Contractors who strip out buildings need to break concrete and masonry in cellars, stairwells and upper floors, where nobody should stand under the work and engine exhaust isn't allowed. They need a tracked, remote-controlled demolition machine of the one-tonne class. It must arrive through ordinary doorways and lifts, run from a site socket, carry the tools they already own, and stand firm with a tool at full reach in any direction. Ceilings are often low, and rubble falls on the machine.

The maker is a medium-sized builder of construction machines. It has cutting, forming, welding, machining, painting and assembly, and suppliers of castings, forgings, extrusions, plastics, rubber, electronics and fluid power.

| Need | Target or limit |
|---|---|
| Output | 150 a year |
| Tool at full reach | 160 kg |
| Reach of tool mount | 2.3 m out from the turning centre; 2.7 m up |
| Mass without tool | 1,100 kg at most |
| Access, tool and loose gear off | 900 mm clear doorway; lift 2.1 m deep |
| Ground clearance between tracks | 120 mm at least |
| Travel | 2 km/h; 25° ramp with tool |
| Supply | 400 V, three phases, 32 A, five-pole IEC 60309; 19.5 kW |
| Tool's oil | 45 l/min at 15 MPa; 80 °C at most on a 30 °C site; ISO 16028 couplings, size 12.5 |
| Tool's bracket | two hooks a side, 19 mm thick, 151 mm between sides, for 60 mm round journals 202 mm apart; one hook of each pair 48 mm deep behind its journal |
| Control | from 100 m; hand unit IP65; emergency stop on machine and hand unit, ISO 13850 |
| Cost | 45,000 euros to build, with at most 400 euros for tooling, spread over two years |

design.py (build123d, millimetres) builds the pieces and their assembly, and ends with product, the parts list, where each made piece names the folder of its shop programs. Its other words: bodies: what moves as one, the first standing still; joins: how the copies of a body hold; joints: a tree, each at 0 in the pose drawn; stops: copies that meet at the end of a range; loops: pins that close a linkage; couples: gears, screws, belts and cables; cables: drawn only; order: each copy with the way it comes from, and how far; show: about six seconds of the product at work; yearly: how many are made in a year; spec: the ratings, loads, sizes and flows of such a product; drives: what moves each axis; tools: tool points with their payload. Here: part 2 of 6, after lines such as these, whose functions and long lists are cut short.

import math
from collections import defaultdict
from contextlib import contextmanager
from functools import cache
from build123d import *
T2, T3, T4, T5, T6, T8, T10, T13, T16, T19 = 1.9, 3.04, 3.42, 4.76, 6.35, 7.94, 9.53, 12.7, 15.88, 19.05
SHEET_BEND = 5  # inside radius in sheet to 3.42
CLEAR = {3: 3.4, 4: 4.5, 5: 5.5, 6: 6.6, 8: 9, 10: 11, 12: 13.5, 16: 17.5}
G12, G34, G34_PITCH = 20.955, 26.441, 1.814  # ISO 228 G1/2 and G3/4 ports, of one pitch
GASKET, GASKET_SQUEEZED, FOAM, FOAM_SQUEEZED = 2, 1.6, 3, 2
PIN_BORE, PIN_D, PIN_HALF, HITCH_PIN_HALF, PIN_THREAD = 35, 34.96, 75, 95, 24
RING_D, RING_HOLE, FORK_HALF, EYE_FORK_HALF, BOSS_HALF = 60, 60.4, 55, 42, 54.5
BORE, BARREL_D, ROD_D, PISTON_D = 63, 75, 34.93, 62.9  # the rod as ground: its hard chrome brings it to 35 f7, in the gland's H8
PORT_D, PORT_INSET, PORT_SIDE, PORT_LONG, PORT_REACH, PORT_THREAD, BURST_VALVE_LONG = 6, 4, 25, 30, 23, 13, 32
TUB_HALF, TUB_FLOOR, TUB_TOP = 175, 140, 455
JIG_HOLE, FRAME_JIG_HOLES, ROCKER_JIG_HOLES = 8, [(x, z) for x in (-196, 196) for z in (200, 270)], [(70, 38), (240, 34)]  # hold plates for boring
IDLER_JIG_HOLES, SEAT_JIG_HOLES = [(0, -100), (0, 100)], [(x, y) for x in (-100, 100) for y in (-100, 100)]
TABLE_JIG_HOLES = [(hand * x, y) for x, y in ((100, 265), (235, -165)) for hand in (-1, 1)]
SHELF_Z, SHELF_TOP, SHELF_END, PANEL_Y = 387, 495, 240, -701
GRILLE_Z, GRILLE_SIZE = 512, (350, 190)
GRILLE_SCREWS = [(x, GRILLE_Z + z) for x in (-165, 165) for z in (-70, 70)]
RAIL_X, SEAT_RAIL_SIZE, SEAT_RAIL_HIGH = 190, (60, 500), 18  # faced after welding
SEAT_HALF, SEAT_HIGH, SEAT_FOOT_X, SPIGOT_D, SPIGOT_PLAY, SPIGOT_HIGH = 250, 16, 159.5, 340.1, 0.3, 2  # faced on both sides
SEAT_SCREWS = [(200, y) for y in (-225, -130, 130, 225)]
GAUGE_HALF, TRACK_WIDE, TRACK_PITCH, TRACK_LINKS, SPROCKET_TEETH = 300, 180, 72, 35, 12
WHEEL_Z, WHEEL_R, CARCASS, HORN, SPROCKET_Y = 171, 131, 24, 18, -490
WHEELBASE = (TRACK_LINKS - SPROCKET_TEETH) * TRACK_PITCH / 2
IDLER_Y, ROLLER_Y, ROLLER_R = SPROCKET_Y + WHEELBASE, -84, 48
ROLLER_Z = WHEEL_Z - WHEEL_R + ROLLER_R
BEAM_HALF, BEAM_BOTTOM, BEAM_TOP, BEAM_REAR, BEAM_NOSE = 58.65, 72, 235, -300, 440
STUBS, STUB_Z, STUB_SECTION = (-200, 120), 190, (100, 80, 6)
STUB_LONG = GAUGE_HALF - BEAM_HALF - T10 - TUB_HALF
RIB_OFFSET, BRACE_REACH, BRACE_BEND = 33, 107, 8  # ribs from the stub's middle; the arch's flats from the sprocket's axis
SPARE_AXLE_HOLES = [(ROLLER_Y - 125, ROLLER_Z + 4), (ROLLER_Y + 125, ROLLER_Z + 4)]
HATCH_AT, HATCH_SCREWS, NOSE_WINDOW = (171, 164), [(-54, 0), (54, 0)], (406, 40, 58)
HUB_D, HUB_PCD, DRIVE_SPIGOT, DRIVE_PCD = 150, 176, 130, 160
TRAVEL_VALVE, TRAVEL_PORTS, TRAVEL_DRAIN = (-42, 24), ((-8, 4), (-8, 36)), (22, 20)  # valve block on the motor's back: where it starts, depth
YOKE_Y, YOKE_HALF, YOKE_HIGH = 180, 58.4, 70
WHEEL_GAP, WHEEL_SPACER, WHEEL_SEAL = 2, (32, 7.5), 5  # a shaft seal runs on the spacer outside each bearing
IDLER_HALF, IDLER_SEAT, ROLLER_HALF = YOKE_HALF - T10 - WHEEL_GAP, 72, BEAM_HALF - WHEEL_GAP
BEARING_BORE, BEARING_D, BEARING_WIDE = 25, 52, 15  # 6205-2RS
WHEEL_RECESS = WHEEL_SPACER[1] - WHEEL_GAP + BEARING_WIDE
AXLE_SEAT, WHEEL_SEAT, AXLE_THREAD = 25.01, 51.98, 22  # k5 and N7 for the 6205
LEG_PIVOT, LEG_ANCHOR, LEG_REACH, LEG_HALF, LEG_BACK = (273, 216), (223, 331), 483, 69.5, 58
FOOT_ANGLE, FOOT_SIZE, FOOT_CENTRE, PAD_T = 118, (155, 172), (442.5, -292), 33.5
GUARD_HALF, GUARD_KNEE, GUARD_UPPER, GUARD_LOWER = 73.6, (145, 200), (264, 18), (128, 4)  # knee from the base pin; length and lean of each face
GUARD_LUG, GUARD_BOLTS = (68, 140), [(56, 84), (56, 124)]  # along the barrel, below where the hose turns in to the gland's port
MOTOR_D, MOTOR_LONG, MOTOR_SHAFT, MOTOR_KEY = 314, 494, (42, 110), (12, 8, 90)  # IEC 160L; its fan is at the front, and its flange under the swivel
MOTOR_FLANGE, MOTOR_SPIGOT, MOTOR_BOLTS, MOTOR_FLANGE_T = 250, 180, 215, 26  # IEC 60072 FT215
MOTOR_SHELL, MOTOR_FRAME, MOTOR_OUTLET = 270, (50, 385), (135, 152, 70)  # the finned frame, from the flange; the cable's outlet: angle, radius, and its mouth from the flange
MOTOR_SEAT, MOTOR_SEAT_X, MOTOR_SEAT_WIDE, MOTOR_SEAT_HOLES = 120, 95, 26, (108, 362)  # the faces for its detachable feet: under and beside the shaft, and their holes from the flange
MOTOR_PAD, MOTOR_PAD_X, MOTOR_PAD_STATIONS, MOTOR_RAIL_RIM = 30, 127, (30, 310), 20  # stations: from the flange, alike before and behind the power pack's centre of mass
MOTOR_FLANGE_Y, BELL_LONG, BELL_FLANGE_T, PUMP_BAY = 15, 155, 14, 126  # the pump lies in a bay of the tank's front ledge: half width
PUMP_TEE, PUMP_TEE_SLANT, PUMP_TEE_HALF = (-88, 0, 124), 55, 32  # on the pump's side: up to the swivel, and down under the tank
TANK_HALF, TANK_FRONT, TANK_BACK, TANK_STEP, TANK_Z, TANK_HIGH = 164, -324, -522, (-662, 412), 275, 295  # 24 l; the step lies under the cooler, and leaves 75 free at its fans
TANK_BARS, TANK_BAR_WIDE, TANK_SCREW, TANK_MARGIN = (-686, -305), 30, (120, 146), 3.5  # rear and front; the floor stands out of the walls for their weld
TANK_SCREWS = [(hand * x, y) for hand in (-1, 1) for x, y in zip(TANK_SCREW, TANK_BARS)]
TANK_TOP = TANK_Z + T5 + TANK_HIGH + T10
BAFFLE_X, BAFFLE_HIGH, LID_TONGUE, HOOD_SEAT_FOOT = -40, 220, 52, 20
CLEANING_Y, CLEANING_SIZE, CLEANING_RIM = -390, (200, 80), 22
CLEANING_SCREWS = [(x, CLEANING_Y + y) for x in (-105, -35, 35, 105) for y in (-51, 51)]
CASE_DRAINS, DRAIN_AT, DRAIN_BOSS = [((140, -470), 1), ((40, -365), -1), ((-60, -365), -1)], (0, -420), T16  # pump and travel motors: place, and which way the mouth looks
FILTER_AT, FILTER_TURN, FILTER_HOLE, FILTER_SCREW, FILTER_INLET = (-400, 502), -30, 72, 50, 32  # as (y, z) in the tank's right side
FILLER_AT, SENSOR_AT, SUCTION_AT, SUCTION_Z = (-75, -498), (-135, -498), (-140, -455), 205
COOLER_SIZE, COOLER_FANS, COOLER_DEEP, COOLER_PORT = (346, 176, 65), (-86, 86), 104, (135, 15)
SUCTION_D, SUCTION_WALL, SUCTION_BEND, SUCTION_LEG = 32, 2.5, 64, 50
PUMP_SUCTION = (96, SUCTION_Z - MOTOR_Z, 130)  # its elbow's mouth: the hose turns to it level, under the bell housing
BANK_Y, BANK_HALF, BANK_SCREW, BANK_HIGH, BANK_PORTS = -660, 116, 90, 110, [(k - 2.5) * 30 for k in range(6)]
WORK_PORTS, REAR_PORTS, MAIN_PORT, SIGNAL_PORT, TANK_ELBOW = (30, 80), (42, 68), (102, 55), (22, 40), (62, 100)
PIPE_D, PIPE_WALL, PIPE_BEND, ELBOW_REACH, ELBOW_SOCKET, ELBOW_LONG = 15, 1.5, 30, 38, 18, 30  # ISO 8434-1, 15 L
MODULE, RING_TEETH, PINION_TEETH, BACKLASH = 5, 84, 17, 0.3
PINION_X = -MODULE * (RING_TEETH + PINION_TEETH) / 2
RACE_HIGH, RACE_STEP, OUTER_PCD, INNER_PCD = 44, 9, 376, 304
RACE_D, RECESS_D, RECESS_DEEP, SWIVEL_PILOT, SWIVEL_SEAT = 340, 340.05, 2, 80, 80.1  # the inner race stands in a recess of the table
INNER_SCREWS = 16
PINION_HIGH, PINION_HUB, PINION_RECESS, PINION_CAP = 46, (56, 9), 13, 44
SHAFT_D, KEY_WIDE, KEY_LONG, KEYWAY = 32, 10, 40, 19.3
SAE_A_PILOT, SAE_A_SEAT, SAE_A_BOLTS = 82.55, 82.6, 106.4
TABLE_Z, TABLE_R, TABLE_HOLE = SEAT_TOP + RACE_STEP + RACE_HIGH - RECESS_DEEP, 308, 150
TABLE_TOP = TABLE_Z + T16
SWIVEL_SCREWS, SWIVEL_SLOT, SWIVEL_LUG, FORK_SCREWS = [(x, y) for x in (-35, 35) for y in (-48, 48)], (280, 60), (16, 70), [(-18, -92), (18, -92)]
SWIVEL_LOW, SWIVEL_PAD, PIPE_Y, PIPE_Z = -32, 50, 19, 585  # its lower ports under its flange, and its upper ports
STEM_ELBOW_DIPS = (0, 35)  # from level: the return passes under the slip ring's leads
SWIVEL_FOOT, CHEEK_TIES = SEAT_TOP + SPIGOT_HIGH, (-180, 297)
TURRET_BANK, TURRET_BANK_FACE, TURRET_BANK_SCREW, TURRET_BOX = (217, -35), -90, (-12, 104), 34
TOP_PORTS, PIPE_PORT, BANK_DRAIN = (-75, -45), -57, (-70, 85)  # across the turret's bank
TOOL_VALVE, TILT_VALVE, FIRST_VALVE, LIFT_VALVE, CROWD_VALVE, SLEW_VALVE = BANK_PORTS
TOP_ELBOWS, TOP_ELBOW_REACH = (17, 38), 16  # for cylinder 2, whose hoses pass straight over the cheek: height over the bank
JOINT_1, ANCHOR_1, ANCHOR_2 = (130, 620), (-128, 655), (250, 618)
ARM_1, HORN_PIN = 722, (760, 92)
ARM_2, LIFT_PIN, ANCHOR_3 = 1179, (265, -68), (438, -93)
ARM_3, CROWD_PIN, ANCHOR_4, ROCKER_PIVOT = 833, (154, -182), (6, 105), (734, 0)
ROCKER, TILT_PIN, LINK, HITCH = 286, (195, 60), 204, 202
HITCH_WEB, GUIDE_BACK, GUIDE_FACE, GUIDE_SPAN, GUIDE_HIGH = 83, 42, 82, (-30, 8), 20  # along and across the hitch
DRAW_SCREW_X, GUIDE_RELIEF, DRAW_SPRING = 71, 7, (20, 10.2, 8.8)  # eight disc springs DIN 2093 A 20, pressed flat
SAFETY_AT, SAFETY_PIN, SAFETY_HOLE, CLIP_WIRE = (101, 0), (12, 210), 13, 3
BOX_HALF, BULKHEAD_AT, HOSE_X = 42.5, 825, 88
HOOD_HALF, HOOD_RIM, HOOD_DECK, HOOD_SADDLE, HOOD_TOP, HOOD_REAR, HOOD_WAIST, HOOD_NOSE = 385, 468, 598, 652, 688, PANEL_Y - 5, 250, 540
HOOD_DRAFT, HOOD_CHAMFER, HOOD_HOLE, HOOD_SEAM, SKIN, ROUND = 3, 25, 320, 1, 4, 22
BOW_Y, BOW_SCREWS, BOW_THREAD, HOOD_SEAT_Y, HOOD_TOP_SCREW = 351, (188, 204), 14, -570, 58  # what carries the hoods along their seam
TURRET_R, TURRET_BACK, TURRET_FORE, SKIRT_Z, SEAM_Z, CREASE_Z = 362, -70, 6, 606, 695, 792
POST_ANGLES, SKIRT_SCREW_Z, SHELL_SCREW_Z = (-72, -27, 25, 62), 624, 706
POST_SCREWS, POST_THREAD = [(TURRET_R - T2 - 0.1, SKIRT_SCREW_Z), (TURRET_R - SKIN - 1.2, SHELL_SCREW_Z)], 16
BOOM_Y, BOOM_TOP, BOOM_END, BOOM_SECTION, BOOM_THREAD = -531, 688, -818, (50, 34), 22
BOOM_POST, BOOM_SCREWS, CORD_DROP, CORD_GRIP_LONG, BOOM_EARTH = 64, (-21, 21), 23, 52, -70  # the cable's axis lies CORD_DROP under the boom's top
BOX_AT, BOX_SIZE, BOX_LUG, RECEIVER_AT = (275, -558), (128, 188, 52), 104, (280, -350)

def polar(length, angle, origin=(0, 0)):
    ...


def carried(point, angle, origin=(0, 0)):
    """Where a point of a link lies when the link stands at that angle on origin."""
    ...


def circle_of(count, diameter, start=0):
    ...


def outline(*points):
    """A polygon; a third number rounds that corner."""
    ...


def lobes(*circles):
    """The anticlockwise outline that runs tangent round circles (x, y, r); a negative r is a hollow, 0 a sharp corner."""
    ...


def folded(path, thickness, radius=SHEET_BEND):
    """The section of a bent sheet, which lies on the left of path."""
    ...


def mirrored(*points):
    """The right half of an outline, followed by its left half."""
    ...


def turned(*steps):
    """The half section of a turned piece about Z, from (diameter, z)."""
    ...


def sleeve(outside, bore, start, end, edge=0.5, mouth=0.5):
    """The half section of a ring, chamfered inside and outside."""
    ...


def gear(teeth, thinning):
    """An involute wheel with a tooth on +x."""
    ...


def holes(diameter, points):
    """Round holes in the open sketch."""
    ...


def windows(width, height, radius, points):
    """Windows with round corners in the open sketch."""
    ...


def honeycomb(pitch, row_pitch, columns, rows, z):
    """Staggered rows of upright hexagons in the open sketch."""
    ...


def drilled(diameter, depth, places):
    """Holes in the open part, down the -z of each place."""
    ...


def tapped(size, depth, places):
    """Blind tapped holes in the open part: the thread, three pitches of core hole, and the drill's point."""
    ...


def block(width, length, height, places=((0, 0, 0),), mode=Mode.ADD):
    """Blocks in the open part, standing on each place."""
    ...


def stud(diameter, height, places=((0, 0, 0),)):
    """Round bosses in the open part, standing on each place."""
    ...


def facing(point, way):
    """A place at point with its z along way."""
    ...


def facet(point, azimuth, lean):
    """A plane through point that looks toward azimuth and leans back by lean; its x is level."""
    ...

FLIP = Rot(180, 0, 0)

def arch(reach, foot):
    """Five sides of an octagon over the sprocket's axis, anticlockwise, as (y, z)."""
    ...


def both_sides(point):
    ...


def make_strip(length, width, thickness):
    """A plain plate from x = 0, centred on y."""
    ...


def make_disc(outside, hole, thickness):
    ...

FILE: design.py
def make_rear_grille():
    with BuildPart() as grille:
        with BuildSketch():
            with Locations((0, GRILLE_Z)):
                RectangleRounded(*GRILLE_SIZE, 8)
            honeycomb(20, 26.5, 15, 6, GRILLE_Z)
            holes(CLEAR[8], GRILLE_SCREWS)
        extrude(amount=T2)
    return grille.part


def make_seat_rail(thickness=SEAT_RAIL_HIGH):
    with BuildPart() as rail:
        with BuildSketch():
            with Locations((RAIL_X, 0)):
                RectangleRounded(*SEAT_RAIL_SIZE, 6)
            holes(12, SEAT_SCREWS)
        extrude(amount=thickness)
    return rail.part


def ring_seat_plate(pilot=SWIVEL_SEAT):
    with BuildPart() as plate:
        with BuildSketch(Plane.XY.offset(SEAT_HIGH + SPIGOT_HIGH)):
            add(outline(*mirrored((110, -215, 20), (150, -SEAT_HALF, 15), (222, -SEAT_HALF, 15), (222, SEAT_HALF, 15), (150, SEAT_HALF, 15), (110, 215, 20))))
            holes(pilot, [(0, 0)])
            SlotOverall(*SWIVEL_SLOT, mode=Mode.SUBTRACT)  # room for the swivel's fittings
            holes(60, [(0, -110), (0, 110)])
            holes(12, circle_of(12, OUTER_PCD))
            holes(8, SWIVEL_SCREWS)
            holes(JIG_HOLE - 1, SEAT_JIG_HOLES)
        extrude(amount=-T19)
    return plate.part


def make_ring_seat():
    """Faced where it stands on the rails and under the outer race, which it centres by a spigot."""
    with BuildPart() as seat:
        add(ring_seat_plate())
        block(100, 2 * SEAT_HALF, 5, [(hand * (SEAT_FOOT_X + 50), 0, -5) for hand in (-1, 1)], Mode.SUBTRACT)
        with BuildSketch(Plane.XY.offset(SEAT_HIGH)):
            Rectangle(2 * SEAT_HALF, 2 * SEAT_HALF)
            holes(SPIGOT_D, [(0, 0)])
        extrude(amount=SPIGOT_HIGH, mode=Mode.SUBTRACT)
        with Locations(*[(*p, SEAT_HIGH) for screw in SEAT_SCREWS for p in both_sides(screw)]):
            CounterSinkHole(CLEAR[12] / 2, 13.5, counter_sink_angle=90)
    return seat.part


def make_tank_bar():
    with BuildPart() as bar:
        with BuildSketch():
            Rectangle(2 * (TUB_HALF - T6), TANK_BAR_WIDE)
            holes(10, both_sides((TANK_SCREW[0], 0)))
        extrude(amount=T13)
    return bar.part


def make_front_tank_bar():
    """It ties the tub's sides behind the pump, and reaches forward to the tank's bolts."""
    bay, front = TANK_FRONT + TANK_MARGIN - TANK_BARS[1], TANK_BAR_WIDE / 2
    with BuildPart() as bar:
        with BuildSketch():
            add(outline(*mirrored((TUB_HALF - T6, bay - TANK_BAR_WIDE), (TUB_HALF - T6, front), (PUMP_BAY, front, 8), (PUMP_BAY, bay, 10))))
            holes(10, both_sides((TANK_SCREW[1], 0)))
        extrude(amount=T13)
    return bar.part


# ---------------------------------------------------------------- tracks

def make_track_stub():
    width, height, wall = STUB_SECTION
    with BuildPart() as stub:
        with BuildSketch():
            RectangleRounded(width, height, 2 * wall)
            RectangleRounded(width - 2 * wall, height - 2 * wall, wall, mode=Mode.SUBTRACT)
        extrude(amount=STUB_LONG)
    return stub.part


def make_stub_rib():
    """It leads the stub's moment up the tub's side into the shelf; x runs outward."""
    foot = STUB_Z + STUB_SECTION[1] / 2
    with BuildPart() as rib:
        extrude(outline((0, foot), (50, foot), (50, foot + 10, 5), (28, foot + 58, 30), (28, SHELF_Z), (0, SHELF_Z)), T10)
    return rib.part


def make_motor_brace():
    """An arch round the travel motor, between the tub's side and the track frame's inner plate."""
    with BuildPart() as brace:
        extrude(folded(arch(BRACE_REACH, TUB_FLOOR), T6, BRACE_BEND), STUB_LONG)
    return brace.part


def beam_front():
    """The track frame's edge from the roller round the idler's slot."""
    return ((ROLLER_Y - 50, BEAM_BOTTOM, 20), (ROLLER_Y, BEAM_BOTTOM - 10, 60), (ROLLER_Y + 50, BEAM_BOTTOM, 20), (360, BEAM_BOTTOM, 30), (BEAM_NOSE, 130, 20),
            (BEAM_NOSE, 210, 20), (400, BEAM_TOP, 20))


def axle_holes():
    holes(CLEAR[12], [(ROLLER_Y, ROLLER_Z)])
    with Locations((IDLER_Y, WHEEL_Z)):
        SlotOverall(64, CLEAR[12], mode=Mode.SUBTRACT)


def make_track_outer_plate():
    with BuildPart() as plate:
        with BuildSketch():
            add(outline((BEAM_REAR, BEAM_BOTTOM, 8), *beam_front(), (BEAM_REAR, BEAM_TOP, 8)))
            axle_holes()
            holes(CLEAR[12], SPARE_AXLE_HOLES)
            windows(90, 72, 10, [HATCH_AT])
            windows(*NOSE_WINDOW[1:], 12, [(NOSE_WINDOW[0], WHEEL_Z)])
            holes(5, [(HATCH_AT[0] + y, HATCH_AT[1] + z) for y, z in HATCH_SCREWS])
        extrude(amount=T6)
    return plate.part


def make_track_inner_plate():
    rear, top = SPROCKET_Y - BRACE_REACH - 8, WHEEL_Z + BRACE_REACH + 8
    with BuildPart() as plate:
        with BuildSketch():
            add(outline((rear, BEAM_BOTTOM, 95), *beam_front(), (BEAM_REAR - 30, BEAM_TOP, 60), (SPROCKET_Y + 65, top, 60), (rear, top, 95)))
            axle_holes()
            holes(DRIVE_SPIGOT + 0.5, [(SPROCKET_Y, WHEEL_Z)])
            holes(CLEAR[10], [(SPROCKET_Y + y, WHEEL_Z + z) for y, z in circle_of(6, DRIVE_PCD)])
        extrude(amount=T10)
    return plate.part


def make_track_top():
    return make_strip(YOKE_Y - BEAM_REAR, 2 * BEAM_HALF, T6)


def make_track_bulkhead():
    with BuildPart() as plate:
        with BuildSketch():
            with Locations((0, -3)):
                Rectangle(2 * BEAM_HALF, 100)
            holes(20.5, [(0, 0)])
        extrude(amount=T13)
    return plate.part


def make_hatch():
    with BuildPart() as hatch:
        with BuildSketch():
            RectangleRounded(126, 100, 8)
            holes(CLEAR[5], HATCH_SCREWS)
        extrude(amount=T3)
    return hatch.part


def make_yoke_arm():
    with BuildPart() as arm:
        with BuildSketch():
            add(outline((YOKE_Y, -YOKE_HIGH / 2), (IDLER_Y + 30, -YOKE_HIGH / 2, 20), (IDLER_Y + 30, YOKE_HIGH / 2, 20), (YOKE_Y, YOKE_HIGH / 2)))
            holes(CLEAR[12], [(IDLER_Y, 0)])
        extrude(amount=T10)
    return arm.part


def make_yoke_back():
    with BuildPart() as back:
        with BuildSketch():
            Rectangle(2 * (YOKE_HALF - T10), YOKE_HIGH - 10)
            holes(20.5, [(0, 0)])
        extrude(amount=T13)
    return back.part


def make_tensioner():
    with BuildPart() as ram:
        revolve(turned((0, -10), (20, -10), (20, 0), (60, 0), (60, 135), (40, 135), (40, YOKE_Y - T13), (20, YOKE_Y - T13), (20, YOKE_Y - 3), (0, YOKE_Y - 3)), Axis.Z)
        stud(9, 18, [facing((28, 0, 122), (1, 0, 0))])
    return ram.part


def make_sprocket():
    step, points = 360 / SPROCKET_TEETH, []
    for a in (k * step for k in range(SPROCKET_TEETH)):
        points += [(*carried(p, a), r) for p, r in (((WHEEL_R - 1.5, -17), 5), ((150, -7), 4), ((150, 7), 4), ((WHEEL_R - 1.5, 17), 5))] + [(*polar(WHEEL_R, a + step / 2), 60)]
    with BuildPart() as sprocket:
        with BuildSketch():
            add(outline(*points))
            holes(HUB_D + 0.5, [(0, 0)])
            holes(CLEAR[10], circle_of(8, HUB_PCD))
        extrude(amount=T19)
    return sprocket.part


def bearing_bores(half, waist):
    """The inside of a wheel from +z to -z: two seats for a 6205 bearing and its seal, N7."""
    seat = WHEEL_SEAT
    upper = [(seat + 1, half), (seat, half - 0.5), (seat, half - WHEEL_RECESS), (waist, half - WHEEL_RECESS)]
    return upper + [(d, -z) for d, z in upper[::-1]]


def make_idler_hub():
    with BuildPart() as hub:
        revolve(turned((78, -IDLER_HALF), (80, 1 - IDLER_HALF), (80, -T19 / 2), (IDLER_SEAT + 0.09, -T19 / 2), (IDLER_SEAT + 0.09, T19 / 2), (70, T19 / 2 + 3),
                       (70, IDLER_HALF - 1), (68, IDLER_HALF), *bearing_bores(IDLER_HALF, 44)), Axis.Z)
    return hub.part


def make_idler_disc():
    with BuildPart() as disc:
        with BuildSketch():
            Circle(WHEEL_R)
            holes(IDLER_SEAT, [(0, 0)])
            holes(54, circle_of(6, 164))
            holes(JIG_HOLE, IDLER_JIG_HOLES)
        extrude(amount=T19)
    return disc.part


def make_roller():
    half = [(58, 31), (2 * ROLLER_R, 31), (2 * ROLLER_R, ROLLER_HALF - 2), (2 * ROLLER_R - 4, ROLLER_HALF)]
    with BuildPart() as roller:
        revolve(turned(*[(d, -z) for d, z in half[::-1]], *half, *bearing_bores(ROLLER_HALF, 40)), Axis.Z)
    return roller.part


def make_axle(wheel_half):
    """Its seats are k5 for 6205 bearings. It ends short of the fork, so that its bolts clamp the spacers and inner rings on its shoulders."""
    seat, shoulder, half = AXLE_SEAT, wheel_half - WHEEL_RECESS, wheel_half + WHEEL_GAP - 0.3
    upper = [(31, shoulder), (seat, shoulder), (seat, half - 1), (seat - 2, half), (0, half)]
    with BuildPart() as axle:
        revolve(turned(*[(d, -z) for d, z in upper[::-1]], *upper), Axis.Z)
        tapped(12, AXLE_THREAD, [Pos(0, 0, half), Pos(0, 0, -half) * FLIP])
    return axle.part


def make_idler_axle():
    return make_axle(IDLER_HALF)


def make_roller_axle():
    return make_axle(ROLLER_HALF)


def make_wheel_spacer():
    with BuildPart() as spacer:
        revolve(sleeve(WHEEL_SPACER[0], BEARING_BORE + 0.1, 0, WHEEL_SPACER[1]), Axis.Z)
    return spacer.part


def make_bearing_ring(outside, bore):
    with BuildPart() as ring:
        with BuildSketch():
            Circle(outside / 2)
            holes(bore, [(0, 0)])
        extrude(amount=BEARING_WIDE)
    return ring.part


def track_station(links):
    """The place on the track's inside so many links on from the sprocket's top; its y points outward."""
    straight, bend = WHEELBASE / TRACK_PITCH, SPROCKET_TEETH / 2
    links, start = links % TRACK_LINKS, Pos()
    if links >= straight + bend:
        links, start = links - straight - bend, Pos(WHEELBASE, 0) * Rot(0, 0, 180)
    return start * Rot(0, 0, 180 * min(links, bend) / bend) * Pos(-TRACK_PITCH * max(links - bend, 0), WHEEL_R)


def make_track():
    """About the sprocket's axis, with x toward the idler."""
    lug_top, bars = WHEEL_Z - WHEEL_R, [track_station(k + 0.5) for k in range(TRACK_LINKS)]
    lug = Solid.make_loft([(Plane.XZ.offset(-high) * outline((-wide, 8), (wide, 8), (wide + 4, 45), (wide - 3, reach), (3 - wide, reach), (-wide - 4, 45))).outer_wire()
                           for high, wide, reach in ((CARCASS - 3, 20, TRACK_WIDE / 2), (lug_top, 11, TRACK_WIDE / 2 - 5))], ruled=True)
    horn = Solid.extrude(Plane.XY.offset(13) * outline((-14, 3), (-6, -HORN), (6, -HORN), (14, 3)), (0, 0, 16))
    with BuildPart() as track:
        with BuildSketch():
            with Locations((WHEELBASE / 2, 0)):
                SlotCenterToCenter(WHEELBASE, 2 * (WHEEL_R + CARCASS))
                SlotCenterToCenter(WHEELBASE, 2 * WHEEL_R, mode=Mode.SUBTRACT)
        extrude(amount=TRACK_WIDE / 2, both=True)
        block(40, 60, 24, [track_station(k) * Pos(0, 20, -12) for k in range(TRACK_LINKS)], Mode.SUBTRACT)
        with Locations(*[bar * Rot(0, turn, 0) for bar in bars for turn in (0, 180)]):
            add([lug, horn])
    return track.part


def make_travel_motor():
    """z runs outward from the face that bolts on, y is up. The block on its back holds two counterbalance valves and the brake's shuttle."""
    back, deep = TRAVEL_VALVE
    with BuildPart() as motor:
        revolve(turned((0, back), (112, back), (DRIVE_SPIGOT, -33), (DRIVE_SPIGOT, 0), (186, 0), (186, 14), (140, 14), (140, 31), (120, 31), (120, 105), (0, 105)), Axis.Z)
        with BuildSketch(Plane.XY.offset(back)):
            with Locations((0, 18)):
                RectangleRounded(72, 66, 10)
        extrude(amount=-deep)
        drilled(10, 14, [(*p, 14) for p in circle_of(6, DRIVE_PCD)])
    return motor.part


def make_travel_hub():
    face = BEAM_HALF - T19 / 2
    with BuildPart() as hub:
        revolve(turned((120.2, 31.2), (200, 31.2), (200, face), (HUB_D, face), (HUB_D, 126), (HUB_D - 8, 130), (124, 130), (120, 126), (60, 126), (54, 132), (0, 132), (0, 105.2), (120.2, 105.2)), Axis.Z)
        drilled(10, face - 31.2, [(*p, face) for p in circle_of(8, HUB_PCD)])
    return hub.part


# ---------------------------------------------------------------- legs: y runs from the pivot to the rod pin, x outward

def make_leg_side():
    sole = FOOT_CENTRE[1]
    shod = [(*carried(p, FOOT_ANGLE), r) for p, r in (((393, sole), 0), ((497, sole), 0), ((497, -220), 20))]
    with BuildPart() as side:
        with BuildSketch():
            add(outline((-50, -50, 49), (LEG_BACK, -50, 35), (LEG_BACK, 420, 40), *shod, (-58, 462, 60), (-78, 336, 100), (-112, 192, 40), (-50, 80, 60)))
            holes(RING_HOLE, [(0, 0), (0, LEG_REACH)])
        extrude(amount=T6)
    return side.part


def make_leg_doubler():
    with BuildPart() as doubler:
        with BuildSketch():
            add(outline((-45, -45, 44), (LEG_BACK - 5, -45, 30), (LEG_BACK - 5, 82, 5), (2, 82, 10), (-45, 36, 10)))
            holes(RING_HOLE, [(0, 0)])
        extrude(amount=T5)
    return doubler.part


def make_leg_back():
    half = LEG_HALF - T6
    with BuildPart() as back:
        with BuildSketch():
            edge = [(32, 20, 16), (-12, 20, 4), (-12, 40, 4), (22, 40, 4), (22, half), (415, half)]  # notched over the pivot, and for the end frame's plates
            add(outline(*((x, -y, *r) for x, y, *r in edge), *edge[::-1]))
            windows(44, 22, 10, [(105, 0)])
        extrude(amount=T6)
    return back.part


def make_foot_plate():
    with BuildPart() as plate:
        with BuildSketch():
            RectangleRounded(*FOOT_SIZE, 12)
        extrude(amount=T10)
    return plate.part


def make_foot_pad():
    heel = -FOOT_SIZE[0] / 2
    with BuildPart() as pad:
        with BuildSketch():
            RectangleRounded(*FOOT_SIZE, 12)
        extrude(amount=PAD_T, taper=3)
        split(bisect_by=facet((heel + 53, 0, PAD_T), 180, 64), keep=Keep.BOTTOM)
        fillet([e for f in pad.faces() if f.normal_at().Z > 0.8 for e in f.edges()], 4)
        with BuildSketch():  # cored for an even cure
            with Locations((18, 0)), GridLocations(34, 38, 3, 4):
                Circle(11)
        extrude(amount=18, taper=3, mode=Mode.SUBTRACT)
    return pad.part


def guard_face(lean):
    """A frame on the guard's knee: x runs along that face, y into the guard."""
    return Pos(*GUARD_KNEE) * Rot(0, 0, 90 + lean)


def make_leg_guard():
    """x toward the cylinder's ports, y along its axis."""
    (upper, upper_lean), (lower, lower_lean), gap, web = GUARD_UPPER, GUARD_LOWER, 8, GUARD_HALF - SHEET_BEND - T3
    channel = Plane.YZ * folded([(125, GUARD_HALF), (0, GUARD_HALF), (0, -GUARD_HALF), (125, -GUARD_HALF)], T3)
    cheeks = {upper_lean: outline((gap, 0), (upper, 0), (upper, 26, 5), (160, 60, 8), (171, 108, 5), (145, 119, 8), (96, 104, 10), (gap, 28, 5)),
              -lower_lean: outline((-gap, 0), (-gap, 18, 3), (-96, 62, 8), (-lower, 24, 5), (-lower, 0))}
    with BuildPart() as guard:
        for lean, cheek in cheeks.items():
            with BuildPart(mode=Mode.PRIVATE) as face:
                extrude(channel, upper, both=True)
                extrude(cheek, GUARD_HALF + 1, both=True, mode=Mode.INTERSECT)
            add(guard_face(lean) * face.part)
        extrude(folded([polar(-gap, 90 - lower_lean, GUARD_KNEE), GUARD_KNEE, polar(gap, 90 + upper_lean, GUARD_KNEE)], T3), web, both=True)
    return guard.part


def make_guard_fin():
    inside = [carried((s, T3), 90 - GUARD_LOWER[1], GUARD_KNEE) for s in (-110, -14)]
    with BuildPart() as fin:
        with BuildSketch():
            add(outline((41, GUARD_LUG[0], 5), *inside, (41, GUARD_LUG[1] - 3, 5)))
            holes(CLEAR[10], GUARD_BOLTS)
        extrude(amount=T5)
    return fin.part


def make_guard_lug():
    with BuildPart() as lug:
        with BuildSketch():
            add(outline((BARREL_D / 2, GUARD_LUG[0]), (72, GUARD_LUG[0], 8), (72, GUARD_LUG[1], 8), (BARREL_D / 2, GUARD_LUG[1])))
            holes(10, GUARD_BOLTS)
        extrude(amount=T10)
    return lug.part


# ---------------------------------------------------------------- tank and power pack

def make_tank_floor():
    half, rear, front = TANK_HALF + TANK_MARGIN, TANK_BARS[0] - 14, TANK_BARS[1] + 14
    with BuildPart() as floor:
        with BuildSketch():
            add(outline(*mirrored((half, rear, 8), (half, front, 8), (PUMP_BAY, front, 8), (PUMP_BAY, TANK_FRONT + TANK_MARGIN, 10))))
            holes(CLEAR[10], TANK_SCREWS)
            holes(SUCTION_D + 0.4, [SUCTION_AT])
            holes(PORT_D, [point for point, _ in CASE_DRAINS])
            holes(19, [DRAIN_AT])
        extrude(amount=T5)
    return floor.part


def tank_back_path():
    """As (y, z) over the floor, from the lid down."""
    y, z = TANK_STEP[0], TANK_STEP[1] - TANK_Z - T5
    return (TANK_BACK, TANK_HIGH), (TANK_BACK, z), (y, z), (y, 0)


def make_tank_back():
    with BuildPart() as back:
        extrude(Plane.YZ * folded(tank_back_path(), T3), TANK_HALF - T3, both=True)
    return back.part


def make_tank_side():
    top, hollow, nose, foot = tank_back_path()
    with BuildPart() as side:
        extrude(outline(top, (*hollow, SHEET_BEND), (*nose, SHEET_BEND + T3), foot, (TANK_FRONT, 0), (TANK_FRONT, TANK_HIGH)), T3)
    return side.part


def filter_screws():
    """Level in the tank's side, and so clear of the inlet, which looks upward."""
    return circle_of(2, 2 * FILTER_SCREW, -FILTER_TURN)


def filter_flange(grow=0):
    return lobes(*(lobe for point in filter_screws() for lobe in ((*point, 11 + grow), (0, 0, 42 + grow))))


def make_filter_side():
    with BuildPart() as side:
        add(make_tank_side())
        drilled(FILTER_HOLE, T3, [(FILTER_AT[0], FILTER_AT[1] - TANK_Z - T5, T3)])
    return side.part


def make_filter_boss():
    """The tank's side closes its threads."""
    with BuildPart() as boss:
        with BuildSketch():
            add(filter_flange(2))
            holes(FILTER_HOLE, [(0, 0)])
            holes(8, filter_screws())
        extrude(amount=T10)
    return boss.part


def make_tank_front():
    return make_strip(TANK_HIGH, 2 * (TANK_HALF - T3), T3)


def make_tank_baffle():
    """The oil from the filter goes round its rear end to the suction pipe."""
    return make_strip(BAFFLE_HIGH, TANK_FRONT - TANK_BACK - 2 * T3, T3)

def make_tank_lid():
    """Its tongue carries the boom's post and the hoods' seat, and tapers to let the supply cable pass."""
    with BuildPart() as lid:
        with BuildSketch():
            add(outline(*mirrored((HOOD_SEAT_FOOT + 8, HOOD_SEAT_Y - 12, 8), (LID_TONGUE, TANK_BACK - 5, 15), (TANK_HALF + 4, TANK_BACK - 5, 8), (TANK_HALF + 4, TANK_FRONT + 5, 8))))
            holes(G34, [FILLER_AT])
            holes(20, [SENSOR_AT])
            windows(*CLEANING_SIZE, 20, [(0, CLEANING_Y)])
            holes(6, CLEANING_SCREWS)
        extrude(amount=T10)
    return lid.part


def make_cleaning_plate(thickness, opening):
    with BuildPart() as plate:
        with BuildSketch():
            with Locations((0, CLEANING_Y)):
                RectangleRounded(*(side + 2 * CLEANING_RIM for side in CLEANING_SIZE), 10)
            holes(CLEAR[6], CLEANING_SCREWS)
            if opening:
                windows(*CLEANING_SIZE, 20, [(0, CLEANING_Y)])
        extrude(amount=thickness)
    return plate.part


def make_tank_cover():
    return make_cleaning_plate(T3, False)


def make_tank_gasket():
    return make_cleaning_plate(GASKET, True)


def make_drain_boss():
    return make_disc(34, G12, DRAIN_BOSS)


def make_drain_plug():
    with BuildPart() as plug:
        with BuildSketch():
            RegularPolygon(9.5, 6, major_radius=False)
        extrude(amount=12)
        stud(27, 4)
        stud(G12, 12, [FLIP])
    return plug.part


def make_suction_pipe():
    with BuildPart() as pipe:
        with BuildLine(Plane.YZ) as path:
            FilletPolyline((0, SUCTION_BEND + SUCTION_LEG), (0, 0), (SUCTION_BEND + SUCTION_LEG, 0), radius=SUCTION_BEND)
        with BuildSketch(Plane.XY.offset(SUCTION_BEND + SUCTION_LEG)):
            Circle(SUCTION_D / 2)
            holes(SUCTION_D - 2 * SUCTION_WALL, [(0, 0)])
        sweep(path=path.line)
    return pipe.part


def make_boom_post():
    high = BOOM_TOP - T3 - TANK_TOP
    with BuildPart() as post:
        extrude(outline(*mirrored((BOOM_POST / 2, 0), (BOOM_POST / 2, high, 2))), T19)
        tapped(10, BOOM_THREAD, [facing((y, high, T19 / 2), (0, 1, 0)) for y in BOOM_SCREWS])
    return post.part


def make_hood_seat():
    """It stands on the tank, and carries the hoods' saddle; the supply cable passes under its left wing."""
    high, half = HOOD_SADDLE - SKIN - TANK_TOP, HOOD_TOP_SCREW + 10
    wing = high - BOW_THREAD - 10
    with BuildPart() as seat:
        extrude(outline(*mirrored((HOOD_SEAT_FOOT, 0), (HOOD_SEAT_FOOT, wing, 10), (half, wing, 6), (half, high, 3))), T13)
        tapped(6, BOW_THREAD, [facing((x, high, T13 / 2), (0, 1, 0)) for x in (-HOOD_TOP_SCREW, HOOD_TOP_SCREW)])
    return seat.part


def make_boom():
    """Open underneath: the supply cable lies in it, clear of its walls."""
    half, deep = BOOM_SECTION[0] / 2, BOOM_SECTION[1]
    with BuildPart() as boom:
        extrude(Plane.XZ.offset(BOOM_Y - BOOM_END) * folded([(half, -deep), (half, 0), (-half, 0), (-half, -deep)], T3), BOOM_END - BOOM_Y - BOOM_POST / 2 - 4)
        drilled(CLEAR[10], T3, [(0, y, 0) for y in BOOM_SCREWS])
        drilled(CLEAR[6], T3, [(0, BOOM_EARTH, 0)])
    return boom.part


def make_boom_end():
    """It closes the boom, and takes the cord grip's thread."""
    half = BOOM_SECTION[0] / 2
    with BuildPart() as end:
        with BuildSketch():
            add(outline(*mirrored((half, -CORD_DROP, 20), (half, CORD_DROP, SHEET_BEND + T3))))
            holes(32, [(0, 0)])
        extrude(amount=T10)
    return end.part


def make_cord_grip():
    """A gland whose two screws draw a saddle on a rubber insert; its bell mouth keeps the cable from kinking."""
    with BuildPart() as grip:
        revolve(turned((23, -9), (32, -9), (32, 0), (34, 0), (34, 34), (36, 42), (46, CORD_GRIP_LONG - 3), (46, CORD_GRIP_LONG), (40, CORD_GRIP_LONG), (30, 46), (23, 38), (20, 32), (20, 4), (23, 4)), Axis.Z)
        with BuildSketch():
            RegularPolygon(19, 6, major_radius=False)
            holes(34, [(0, 0)])
        extrude(amount=9)
        block(14, 14, 14, [(x, 0, 18) for x in (-22, 22)])
        stud(9, 4, [facing((x, 7, 25), (0, 1, 0)) for x in (-23, 23)])
    return grip.part


def motor_seats():
    """The tapped holes that take the rails in place of the motor's feet; z points down."""
    return [facing((x, -MOTOR_SEAT, -z), (0, -1, 0)) for x in (-MOTOR_SEAT_X, MOTOR_SEAT_X) for z in MOTOR_SEAT_HOLES]


def make_motor():
    """IEC 160L B14; z runs along the shaft from the flange's face, y is up."""
    (shaft, shaft_long), (start, end), (angle, radius, mouth) = MOTOR_SHAFT, MOTOR_FRAME, MOTOR_OUTLET
    with BuildPart() as motor:
        revolve(turned((0, -MOTOR_LONG), (MOTOR_D - 50, -MOTOR_LONG), (MOTOR_D, 30 - MOTOR_LONG), (MOTOR_D, -end), (MOTOR_SHELL, -end), (MOTOR_SHELL, -start), (MOTOR_SPIGOT, 10 - start),
                       (MOTOR_SPIGOT, -MOTOR_FLANGE_T), (MOTOR_FLANGE, -MOTOR_FLANGE_T), (MOTOR_FLANGE, 0), (MOTOR_SPIGOT, 0), (MOTOR_SPIGOT, 4), (shaft, 4), (shaft, shaft_long), (0, shaft_long)), Axis.Z)
        with BuildSketch(Plane.XY.offset(5 - end)):
            with PolarLocations(MOTOR_D / 2 - 14, 36, 5):
                Rectangle(24, 4)
            with Locations(*both_sides((MOTOR_SEAT_X + 15, -MOTOR_SEAT))):
                Rectangle(70, 64, mode=Mode.SUBTRACT)
        extrude(amount=end - start - 5)
        block(MOTOR_SEAT_WIDE, 42, end - start - 5, [(x, 21 - MOTOR_SEAT, 5 - end) for x in (-MOTOR_SEAT_X, MOTOR_SEAT_X)])
        block(44, 70, 110, [Rot(0, 0, angle) * Pos(radius - 4, 0, -mouth - 120)])  # cover over the ends of the windings
        stud(30, 10, [(*polar(radius, angle), -mouth - 10)])  # its gland
        block(*MOTOR_KEY, [(0, shaft / 2 - 1, 10)])  # DIN 6885
        drilled(10, 24, motor_seats())
        drilled(12, MOTOR_FLANGE_T, [(*p, 0) for p in circle_of(4, MOTOR_BOLTS, 45)])
    return motor.part


def make_motor_rail():
    """The right one: it carries the motor on two mounts that stand beside its belly, with y from the flange. The left one is the same, turned over."""
    inner, outer = MOTOR_SEAT_X - 15, MOTOR_PAD_X + MOTOR_RAIL_RIM
    start, end = MOTOR_PAD_STATIONS[0] - MOTOR_RAIL_RIM, MOTOR_SEAT_HOLES[1] + MOTOR_RAIL_RIM
    with BuildPart() as rail:
        with BuildSketch():
            add(outline((inner, start, 8), (outer, start, 8), (outer, end, 8), (inner, end, 8)))
            holes(CLEAR[10], [(MOTOR_SEAT_X, y) for y in MOTOR_SEAT_HOLES] + [(MOTOR_PAD_X, y) for y in MOTOR_PAD_STATIONS])
        extrude(amount=T13)
    return rail.part


def make_motor_pad():
    """A bonded bobbin mount: a tapped plate below, a stud above."""
    with BuildPart() as pad:
        revolve(turned((10, 0), (50, 0), (50, MOTOR_PAD), (10, MOTOR_PAD), (10, MOTOR_PAD + 30), (0, MOTOR_PAD + 30), (0, 11), (10, 11)), Axis.Z)
    return pad.part


def make_bell_housing():
    seat, pilot, deck = MOTOR_SPIGOT + 0.2, SAE_A_PILOT + 0.1, BELL_LONG - 20
    with BuildPart() as bell:
        revolve(turned((seat, 0), (MOTOR_FLANGE, 0), (MOTOR_FLANGE, BELL_FLANGE_T), (178, BELL_FLANGE_T), (146, BELL_LONG), (pilot, BELL_LONG), (pilot, deck), (132, deck), (162, 5), (seat, 5)), Axis.Z)
        drilled(CLEAR[12], BELL_FLANGE_T, [(*p, BELL_FLANGE_T) for p in circle_of(4, MOTOR_BOLTS, 45)])
        drilled(10, 20, [(x, 0, BELL_LONG) for x in (-SAE_A_BOLTS / 2, SAE_A_BOLTS / 2)])
    return bell.part


def make_jaw_coupling():
    """The motor's shaft ends inside the spider."""
    (shaft, end), (key_wide, key_high, _), start = MOTOR_SHAFT, MOTOR_KEY, 39
    with BuildPart() as coupling:
        revolve(turned((shaft, start), (85, start), (85, 79), (95, 79), (95, 125), (64, 125), (64, 147), (19.05, 147), (19.05, end), (shaft, end)), Axis.Z)
        block(key_wide + 0.02, key_high, end - start, [(0, shaft / 2 - 0.7, start)], Mode.SUBTRACT)  # DIN 6885 keyway
        block(4.8, 4, 37, [(0, 9.8, end)], Mode.SUBTRACT)  # SAE 3/16 keyway
    return coupling.part


def sae_flange():
    return lobes((-SAE_A_BOLTS / 2, 0, 13), (0, 0, 48), (SAE_A_BOLTS / 2, 0, 13), (0, 0, 48))


def pump_tee():
    """Its z runs out of the upper mouth."""
    return Pos(*PUMP_TEE) * Rot(PUMP_TEE_SLANT - 180, 0, 0)


def make_pump():
    """SAE A flange at z = 0."""
    with BuildPart() as pump:
        extrude(sae_flange(), 12)
        revolve(turned((0, -40), (19.05, -40), (19.05, -6), (SAE_A_PILOT, -6), (SAE_A_PILOT, 40), (0, 40)), Axis.Z)
        with BuildSketch(Plane.XY.offset(40)):
            RectangleRounded(84, 130, 22)
        extrude(amount=70)
        with BuildSketch(Plane.XY.offset(110)):
            RectangleRounded(126, 130, 22)
        extrude(amount=60)
        block(4.78, 4, 25, [(0, 9.55, -38)])  # key 3/16
        block(70, 36, 90, [(0, 83, 70)])  # load-sensing regulator
        stud(44, 40, [PUMP_SUCTION])  # suction elbow
        stud(36, 90, [Pos(*PUMP_SUCTION) * facing((0, 0, 20), (-PUMP_SUCTION[0], -PUMP_SUCTION[1], 0))])
        stud(27, 2 * PUMP_TEE_HALF, [pump_tee() * Pos(0, 0, -PUMP_TEE_HALF)])  # outlet tee
        stud(24, 30, [facing(PUMP_TEE, (1, 0, 0))])
        drilled(CLEAR[10], 12, [(x, 0, 12) for x in (-SAE_A_BOLTS / 2, SAE_A_BOLTS / 2)])
    return pump.part


def bank_sections():
    """Six sections along y between two end plates, with their coils toward +x."""
    with BuildPart() as bank:
        block(80, 2 * BANK_HALF, BANK_HIGH)
        block(84, 2, 10, [(0, y, BANK_HIGH - 2) for y in range(-90, 91, 30)], Mode.SUBTRACT)
        stud(27, 34, [facing((40, y, z), (1, 0, 0)) for y in BANK_PORTS for z in WORK_PORTS])
        stud(16, 6, [facing((SIGNAL_PORT[0], BANK_HALF * hand, SIGNAL_PORT[1]), (0, hand, 0)) for hand in (-1, 1)])  # load signal, in and out
    return bank.part


def make_valve_bank():
    """The G1/2 main ports, and the work ports of tracks and front legs, look toward -x; the rear legs' are led through the end plates toward +x."""
    with BuildPart() as bank:
        add(bank_sections())
        stud(26, 12, [facing((-40, y, z), (-1, 0, 0)) for y in BANK_PORTS[1:-1] for z in WORK_PORTS])
        stud(22, 12, [facing((40, hand * MAIN_PORT[0], z), (1, 0, 0)) for hand in (-1, 1) for z in REAR_PORTS])
        stud(27, 12, [facing((-40, hand * MAIN_PORT[0], MAIN_PORT[1]), (-1, 0, 0)) for hand in (-1, 1)])
        stud(26, 36, [facing((40, -MAIN_PORT[0], TANK_ELBOW[1]), (1, 0, 0))])  # second tank port, with its swivel elbow
        drilled(10, 20, [Pos(0, y, 0) * FLIP for y in (-BANK_SCREW, BANK_SCREW)])
    return bank.part


def bank_pipe_ports():
    """Return and feed, in the ends of the turret's bank."""
    return [Plane((PIPE_PORT, hand * BANK_HALF, PIPE_Z - TABLE_TOP), x_dir=(-1, 0, 0), z_dir=(0, hand, 0)).location for hand in (-1, 1)]


def make_turret_bank():
    """A block on each section holds its counterbalance valves, and turns its work ports upward. The blocks stand clear of the slew ring's screws."""
    wide, (screw_x, screw_y) = -40 - TURRET_BANK_FACE, TURRET_BANK_SCREW
    with BuildPart() as bank:
        add(bank_sections())
        block(wide, 2 * BANK_HALF, BANK_HIGH - 14, [(TURRET_BANK_FACE + wide / 2, 0, 14)])
        block(wide, 2, 10, [(TURRET_BANK_FACE + wide / 2, y, BANK_HIGH - 2) for y in range(-90, 91, 30)], Mode.SUBTRACT)
        stud(19, 6, [facing((TURRET_BANK_FACE, y, z), (-1, 0, 0)) for y in BANK_PORTS[1:] for z in (60, 90)])  # the valves' caps
        stud(26, 6, [(x, y, BANK_HIGH) for x in TOP_PORTS for y in BANK_PORTS])
        for x, high in zip(TOP_PORTS, TOP_ELBOWS):
            stud(19, high + 9, [(x, LIFT_VALVE, BANK_HIGH)])
            stud(16, TOP_ELBOW_REACH, [facing((x, LIFT_VALVE, BANK_HIGH + high), (-1, 0, 0))])
        stud(16, 6, [facing((BANK_DRAIN[0], -BANK_HALF, BANK_DRAIN[1]), (0, -1, 0))])  # takes the slew motor's case drain
        drilled(G12, 14, bank_pipe_ports())
        drilled(CLEAR[10], BANK_HIGH, [(screw_x, hand * screw_y, BANK_HIGH) for hand in (-1, 1)])
        drilled(6, 14, [(TURRET_BOX, y, BANK_HIGH) for y in (-BOX_LUG, BOX_LUG)])
    return bank.part


def make_port_elbow():
    """A G1/2 stud, and on it an elbow with a swivel nut, so that only hexagons turn; z runs out of the port, x to the pipe or hose."""
    outlet = Plane.YZ.location * Pos(0, ELBOW_REACH)
    with BuildPart() as elbow:
        stud(G12, 12, [FLIP])
        stud(20, ELBOW_REACH + 10)
        stud(19, ELBOW_LONG, [outlet])
        with BuildSketch(Plane.XY, Plane.XY.offset(13), Plane(outlet * Pos(0, 0, ELBOW_LONG - 11))):
            RegularPolygon(13.5, 6, major_radius=False)
        extrude(amount=11)
        drilled(PIPE_D, ELBOW_LONG - ELBOW_SOCKET, [outlet * Pos(0, 0, ELBOW_LONG)])
        drilled(11, ELBOW_LONG, [outlet * Pos(0, 0, ELBOW_LONG)])
        drilled(12, ELBOW_REACH + 18, [(0, 0, ELBOW_REACH + 6)])
    return elbow.part


def pipe_legs(hand):
    """From the pipe's corner to its ends: along the cheek to the swivel's elbow, and out to the bank's. hand is 1 for the feed."""
    return BANK_HALF + ELBOW_REACH + hand * TURRET_BANK[1] - PIPE_Y - ELBOW_SOCKET, TURRET_BANK[0] + PIPE_PORT - SWIVEL_PAD - ELBOW_REACH - ELBOW_SOCKET


def make_pipe(hand):
    along, out = pipe_legs(hand)
    with BuildPart() as pipe:
        with BuildLine() as path:
            FilletPolyline((0, -hand * along), (0, 0), (out, 0), radius=PIPE_BEND)
        with BuildSketch(Plane.YZ.offset(out)):
            Circle(PIPE_D / 2)
            holes(PIPE_D - 2 * PIPE_WALL, [(0, 0)])
        sweep(path=path.line)
    return pipe.part


def make_feed_pipe():
    return make_pipe(1)


def make_return_pipe():
    return make_pipe(-1)


def make_return_filter():
    """z runs out of the tank's side; its inlet looks along -x."""
    with BuildPart() as unit:
        revolve(turned((0, -180), (66, -180), (70, -176), (70, 0), (80, 0), (80, 48), (64, 48), (64, 58), (0, 58)), Axis.Z)
        extrude(filter_flange(), 8)
        stud(30, 12, [facing((-34, 0, FILTER_INLET), (-1, 0, 0))])
        drilled(CLEAR[8], 8, [(*p, 8) for p in filter_screws()])
    return unit.part


def make_filler():
    with BuildPart() as cap:
        revolve(turned((0, -80), (5, -80), (5, -12), (G34, -12), (G34, 0), (36, 0), (36, 12), (56, 12), (56, 36), (48, 42), (0, 42)), Axis.Z)
    return cap.part


def make_oil_sensor():
    with BuildPart() as sensor:
        revolve(turned((0, -180), (12, -180), (12, -12), (20, -12), (20, 0), (28, 0), (28, 12), (16, 12), (16, 26), (0, 26)), Axis.Z)
    return sensor.part


def make_cooler():
    """z runs forward from the rear panel, x to the left: the core, a plenum, and two fans that blow out through the grille."""
    width, height, core = COOLER_SIZE
    with BuildPart() as cooler:
        block(width, height, core + 14)
        block(300, 3, 6, [(0, y, 0) for y in range(-75, 76, 10)], Mode.SUBTRACT)
        for x in COOLER_FANS:
            stud(168, COOLER_DEEP - core, [(x, 0, core)])
            drilled(160, COOLER_DEEP - core - 8, [(x, 0, COOLER_DEEP)])
            stud(60, COOLER_DEEP - core, [(x, 0, core)])
            block(50, 3, 30, [Pos(x, 0) * Rot(0, 0, a) * Pos(53, 0, COOLER_DEEP - 15) * Rot(50, 0, 0) * Pos(0, 0, -15) for a in range(0, 360, 60)])
        stud(26, 8, [facing((-COOLER_PORT[0], -height / 2, COOLER_PORT[1]), (0, -1, 0))])  # inlet
        block(30, 30, 28, [(COOLER_PORT[0], height / 2 + 15, COOLER_PORT[1] - 14)])  # outlet, with its elbow
        drilled(8, 16, [Pos(x, z - GRILLE_Z, 0) * FLIP for x, z in GRILLE_SCREWS])
    return cooler.part


# ---------------------------------------------------------------- slew and turret

def make_outer_race():
    with BuildPart() as race:
        extrude(gear(RING_TEETH, BACKLASH).rotate(Axis.Z, 180 / RING_TEETH), RACE_HIGH)
        drilled(SPIGOT_D + SPIGOT_PLAY, RACE_HIGH, [(0, 0, RACE_HIGH)])
        with Locations(*[(*p, RACE_HIGH) for p in circle_of(12, OUTER_PCD)]):
            CounterBoreHole(CLEAR[12] / 2, 10, 13)
    return race.part


def make_inner_race():
    with BuildPart() as race:
        revolve(sleeve(RACE_D, 266, RACE_STEP, RACE_STEP + RACE_HIGH, 1, 1), Axis.Z)
        drilled(12, 28, [(*p, RACE_STEP + RACE_HIGH) for p in circle_of(INNER_SCREWS, INNER_PCD, 180 / INNER_SCREWS)])
    return race.part


PINION_Z, PINION_TOP = TABLE_Z - 2 - PINION_HIGH, PINION_HIGH + PINION_HUB[1]


def make_pinion():
    with BuildPart() as pinion:
        extrude(gear(PINION_TEETH, BACKLASH), PINION_HIGH)
        stud(*PINION_HUB, [(0, 0, PINION_HIGH)])
        drilled(SHAFT_D, PINION_TOP, [(0, 0, PINION_TOP)])
        drilled(PINION_CAP + 2, PINION_RECESS, [FLIP])
        block(KEYWAY, KEY_WIDE, PINION_TOP, [(KEYWAY / 2, 0, 0)], Mode.SUBTRACT)  # DIN 6885 keyway for a 10 x 8 key
    return pinion.part


def make_pinion_cap():
    return make_disc(PINION_CAP, CLEAR[8], T6)


def make_slew_motor():
    with BuildPart() as motor:
        extrude(sae_flange().rotate(Axis.Z, 90), 14)
        revolve(turned((0, -8), (SAE_A_PILOT, -8), (SAE_A_PILOT, 150), (76, 156), (0, 156)), Axis.Z)
        block(36, 64, 84, [(48, 0, 58)])  # valve block, its ports toward -y
        drilled(40.2, 48, [(0, 0, 40)])
        drilled(CLEAR[12], 14, [(0, y, 14) for y in (-SAE_A_BOLTS / 2, SAE_A_BOLTS / 2)])
    return motor.part


def make_slew_shaft():
    """With its key, as sold; z from the motor's flange."""
    end, shoulder = PINION_Z + PINION_RECESS + 1 - TABLE_TOP, PINION_Z + PINION_TOP - TABLE_TOP
    with BuildPart() as shaft:
        revolve(turned((0, end), (SHAFT_D - 0.02, end), (SHAFT_D - 0.02, shoulder), (40, shoulder), (40, 39.8), (0, 39.8)), Axis.Z)
        block(8, KEY_WIDE - 0.02, KEY_LONG, [(15, 0, end + 1)])
        drilled(8, 18, [Pos(0, 0, end) * FLIP])
    return shaft.part


def stem_ports():
    """Feed and return under the ring seat; x is the way that each one's elbow looks, back from the motor."""
    return [Plane((hand * SWIVEL_PILOT / 2, 0, SWIVEL_LOW), x_dir=(0, *polar(1, 180 + dip)), z_dir=(hand, 0, 0)).location for hand, dip in zip((-1, 1), STEM_ELBOW_DIPS)]


def body_ports():
    """Return and feed over the table."""
    return [Plane((SWIVEL_PAD, hand * PIPE_Y, PIPE_Z - SWIVEL_FOOT), x_dir=(0, hand, 0), z_dir=(1, 0, 0)).location for hand in (-1, 1)]


def make_swivel_stem():
    with BuildPart() as stem:
        revolve(turned((0, -46), (SWIVEL_PILOT, -46), (SWIVEL_PILOT, 10), (50, 10), (50, 100), (56, 100), (56, 107), (0, 107)), Axis.Z)
        with BuildSketch():
            RectangleRounded(92, 118, 11)
            holes(CLEAR[8], SWIVEL_SCREWS)
        extrude(amount=10)
        drilled(G12, 14, stem_ports())
    return stem.part


def make_swivel_body():
    """It is centred by its stem alone: its lug floats in a fork on the table, whose hole passes over it."""
    (wide, reach), deck = SWIVEL_LUG, TABLE_TOP - SWIVEL_FOOT
    with BuildPart() as body:
        revolve(turned((50.2, 10.2), (90, 10.2), (90, 116), (60, 116), (60, 140), (0, 140), (0, 107.2), (56.2, 107.2), (56.2, 99.8), (50.2, 99.8)), Axis.Z)
        block(wide, reach - 40, 16, [(0, -20 - reach / 2, deck - 4)])
        block(SWIVEL_PAD - 30, 2 * PIPE_Y + 30, 32, [(SWIVEL_PAD / 2 + 15, 0, PIPE_Z - SWIVEL_FOOT - 16)])
        drilled(G12, 14, body_ports())
    return body.part


def make_swivel_fork():
    gap, floor = SWIVEL_LUG[0] / 2 + 0.4, -SWIVEL_LUG[1] - 2
    with BuildPart() as fork:
        with BuildSketch():
            add(outline(*mirrored((30, -104, 6), (30, -70, 6), (20, -52, 3), (gap, -52, 2), (gap, floor, 2))))
            holes(CLEAR[8], FORK_SCREWS)
        extrude(amount=T6)
    return fork.part


def turret_bank_screws():
    return [(TURRET_BANK[0] + TURRET_BANK_SCREW[0], TURRET_BANK[1] + hand * TURRET_BANK_SCREW[1]) for hand in (-1, 1)]


def table_plate():
    with BuildPart() as table:
        with BuildSketch():
            Circle(TABLE_R)
            holes(TABLE_HOLE, [(0, 0)])
            holes(CLEAR[12], circle_of(INNER_SCREWS, INNER_PCD, 180 / INNER_SCREWS))
            holes(SAE_A_SEAT, [(PINION_X, 0)])
            holes(12, [(PINION_X, y) for y in (-SAE_A_BOLTS / 2, SAE_A_BOLTS / 2)])
            holes(10, turret_bank_screws())
            holes(8, FORK_SCREWS)
            holes(JIG_HOLE - 1, TABLE_JIG_HOLES)
            holes(76, both_sides((180, 165)) + both_sides((135, -212)))
        extrude(amount=T16)
    return table.part


def make_turret_table():
    """The recess for the inner race and the slew motor's seat are cut in one set-up, after welding."""
    with BuildPart() as table:
        add(table_plate())
        drilled(RECESS_D, RECESS_DEEP, [FLIP])
    return table.part


def make_turret_cheek():
    with BuildPart() as cheek:
        with BuildSketch():
            add(lobes((-215, TABLE_TOP, 0), (298, TABLE_TOP, 0), (*ANCHOR_2, 46), (*JOINT_1, 52), (10, 760, -110), (*ANCHOR_1, 48)))
            holes(RING_HOLE, [ANCHOR_1, JOINT_1, ANCHOR_2])
            windows(130, 54, 20, [(-5, 592)])  # fittings of the swivel, leads and hoses
        extrude(amount=T13)
    return cheek.part


def make_cheek_tie():
    return make_strip(30, 2 * FORK_HALF, T13)


def make_cover_post():
    """x runs out from the centre of the skirt's arc."""
    (skirt, _), (shell, _) = POST_SCREWS
    with BuildPart() as post:
        extrude(outline((202, TABLE_TOP), (231, TABLE_TOP), (231, 642, 10), (326, 642, 8), (326, SKIRT_Z + 2), (skirt, SKIRT_Z + 2), (skirt, SEAM_Z - 4), (shell, SEAM_Z - 4), (shell, SHELL_SCREW_Z + 9),
                        (326, SHELL_SCREW_Z + 9, 8), (326, 668, 12), (202, 668, 20)), T13)
        tapped(6, POST_THREAD, [facing((x, z, T13 / 2), (1, 0, 0)) for x, z in POST_SCREWS])
    return post.part


# ---------------------------------------------------------------- arm: x runs along each link from its pivot

def make_first_arm_side():
    with BuildPart() as side:
        with BuildSketch():
            add(lobes((0, 0, 44), (330, 148, 200), (ARM_1, 0, 44), (*HORN_PIN, 42), (600, 152, -100), (300, -148, 200)))
            holes(RING_HOLE, [(0, 0), (ARM_1, 0), HORN_PIN])
        extrude(amount=T10)
    return side.part


def make_first_arm_web():
    return make_strip(ARM_1 - 50, 2 * BOX_HALF, T6)


def make_second_arm_side():
    with BuildPart() as side:
        with BuildSketch():
            add(lobes((0, 0, 40), (*LIFT_PIN, 42), (*ANCHOR_3, 42), (660, -240, -200), (ARM_2, 0, 40)))
            holes(RING_HOLE, [(0, 0), LIFT_PIN, ANCHOR_3, (ARM_2, 0)])
            with Locations((364, -56)):
                SlotOverall(76, 32, mode=Mode.SUBTRACT)  # hoses to cylinder 3
        extrude(amount=T8)
    return side.part


def make_second_arm_top():
    return make_strip(1050, 2 * FORK_HALF, T8)


def make_second_arm_bottom():
    with BuildPart() as bottom:
        add(make_strip(750, 2 * FORK_HALF, T8))
        with BuildSketch():
            with Locations((108, 0)):
                RectangleRounded(150, 64, 30)  # for the port and hoses of cylinder 3
        extrude(amount=T8, mode=Mode.SUBTRACT)
    return bottom.part


def make_third_arm_side():
    with BuildPart() as side:
        with BuildSketch():
            add(lobes((0, 0, 42), (-75, -207, -175), (*CROWD_PIN, 42), (352, -198, -150), (ARM_3, 0, 48), (235, 248, -200), (*ANCHOR_4, 42)))
            holes(RING_HOLE, [(0, 0), CROWD_PIN, ANCHOR_4, ROCKER_PIVOT, (ARM_3, 0)])
        extrude(amount=T8)
    return side.part


def make_third_arm_top():
    return make_strip(ROCKER_PIVOT[0] - 42, 2 * BOX_HALF, T13)


def make_third_arm_bottom():
    return make_strip(ARM_3 - 30, 2 * BOX_HALF, T13)


def make_rocker():
    with BuildPart() as rocker:
        with BuildSketch():
            add(lobes((0, 0, 38), (143, -93, -128), (ROCKER, 0, 38), (148, -42, 156)))
            holes(PIN_BORE, [(0, 0), TILT_PIN, (ROCKER, 0)])
            holes(JIG_HOLE, ROCKER_JIG_HOLES)
        extrude(amount=T19)
    return rocker.part


def make_link_bar():
    with BuildPart() as bar:
        with BuildSketch():
            with Locations((LINK / 2, 0)):
                Rectangle(LINK - 44, 46)
            holes(RING_HOLE, [(0, 0), (LINK, 0)])
        extrude(amount=T19)
    return bar.part


def make_hitch_plate():
    with BuildPart() as plate:
        with BuildSketch():
            add(lobes((0, 0, 38), (HITCH, 0, 38)))
            holes(PIN_BORE, [(0, 0), (HITCH, 0)])
            holes(SAFETY_HOLE, [SAFETY_AT])
        extrude(amount=T19)
    return plate.part


def make_hitch_web():
    return make_strip(50, 2 * (PIN_HALF - T19), T19)


def make_wedge_guide():
    """The wedge's back slides on it, and its thread takes the draw screw, whose plain shank runs into the relief."""
    low, high = GUIDE_SPAN
    with BuildPart() as guide:
        block(GUIDE_FACE - GUIDE_BACK, high - low, GUIDE_HIGH, [((GUIDE_BACK + GUIDE_FACE) / 2, (low + high) / 2, 0)])
        for diameter, depth in ((10, high - low), (CLEAR[10], GUIDE_RELIEF)):
            drilled(diameter, depth, [facing((DRAW_SCREW_X, high, GUIDE_HIGH / 2), (0, 1, 0))])
    return guide.part


def make_wedge_cheek():
    """It keeps the wedge in sideways, and bears the safety pin's outer end."""
    x, y = SAFETY_AT
    with BuildPart() as cheek:
        with BuildSketch():
            add(outline((GUIDE_BACK + 6, GUIDE_SPAN[0] + 5, 4), (x + 15, GUIDE_SPAN[0] + 5, 8), (x + 15, y + 15, 12), (GUIDE_FACE + 4, y + 15, 6),
                        (GUIDE_FACE - 6, GUIDE_SPAN[1] - 5, 6), (GUIDE_BACK + 6, GUIDE_SPAN[1] - 5, 4)))
            holes(SAFETY_HOLE, [SAFETY_AT])
        extrude(amount=T6)
    return cheek.part
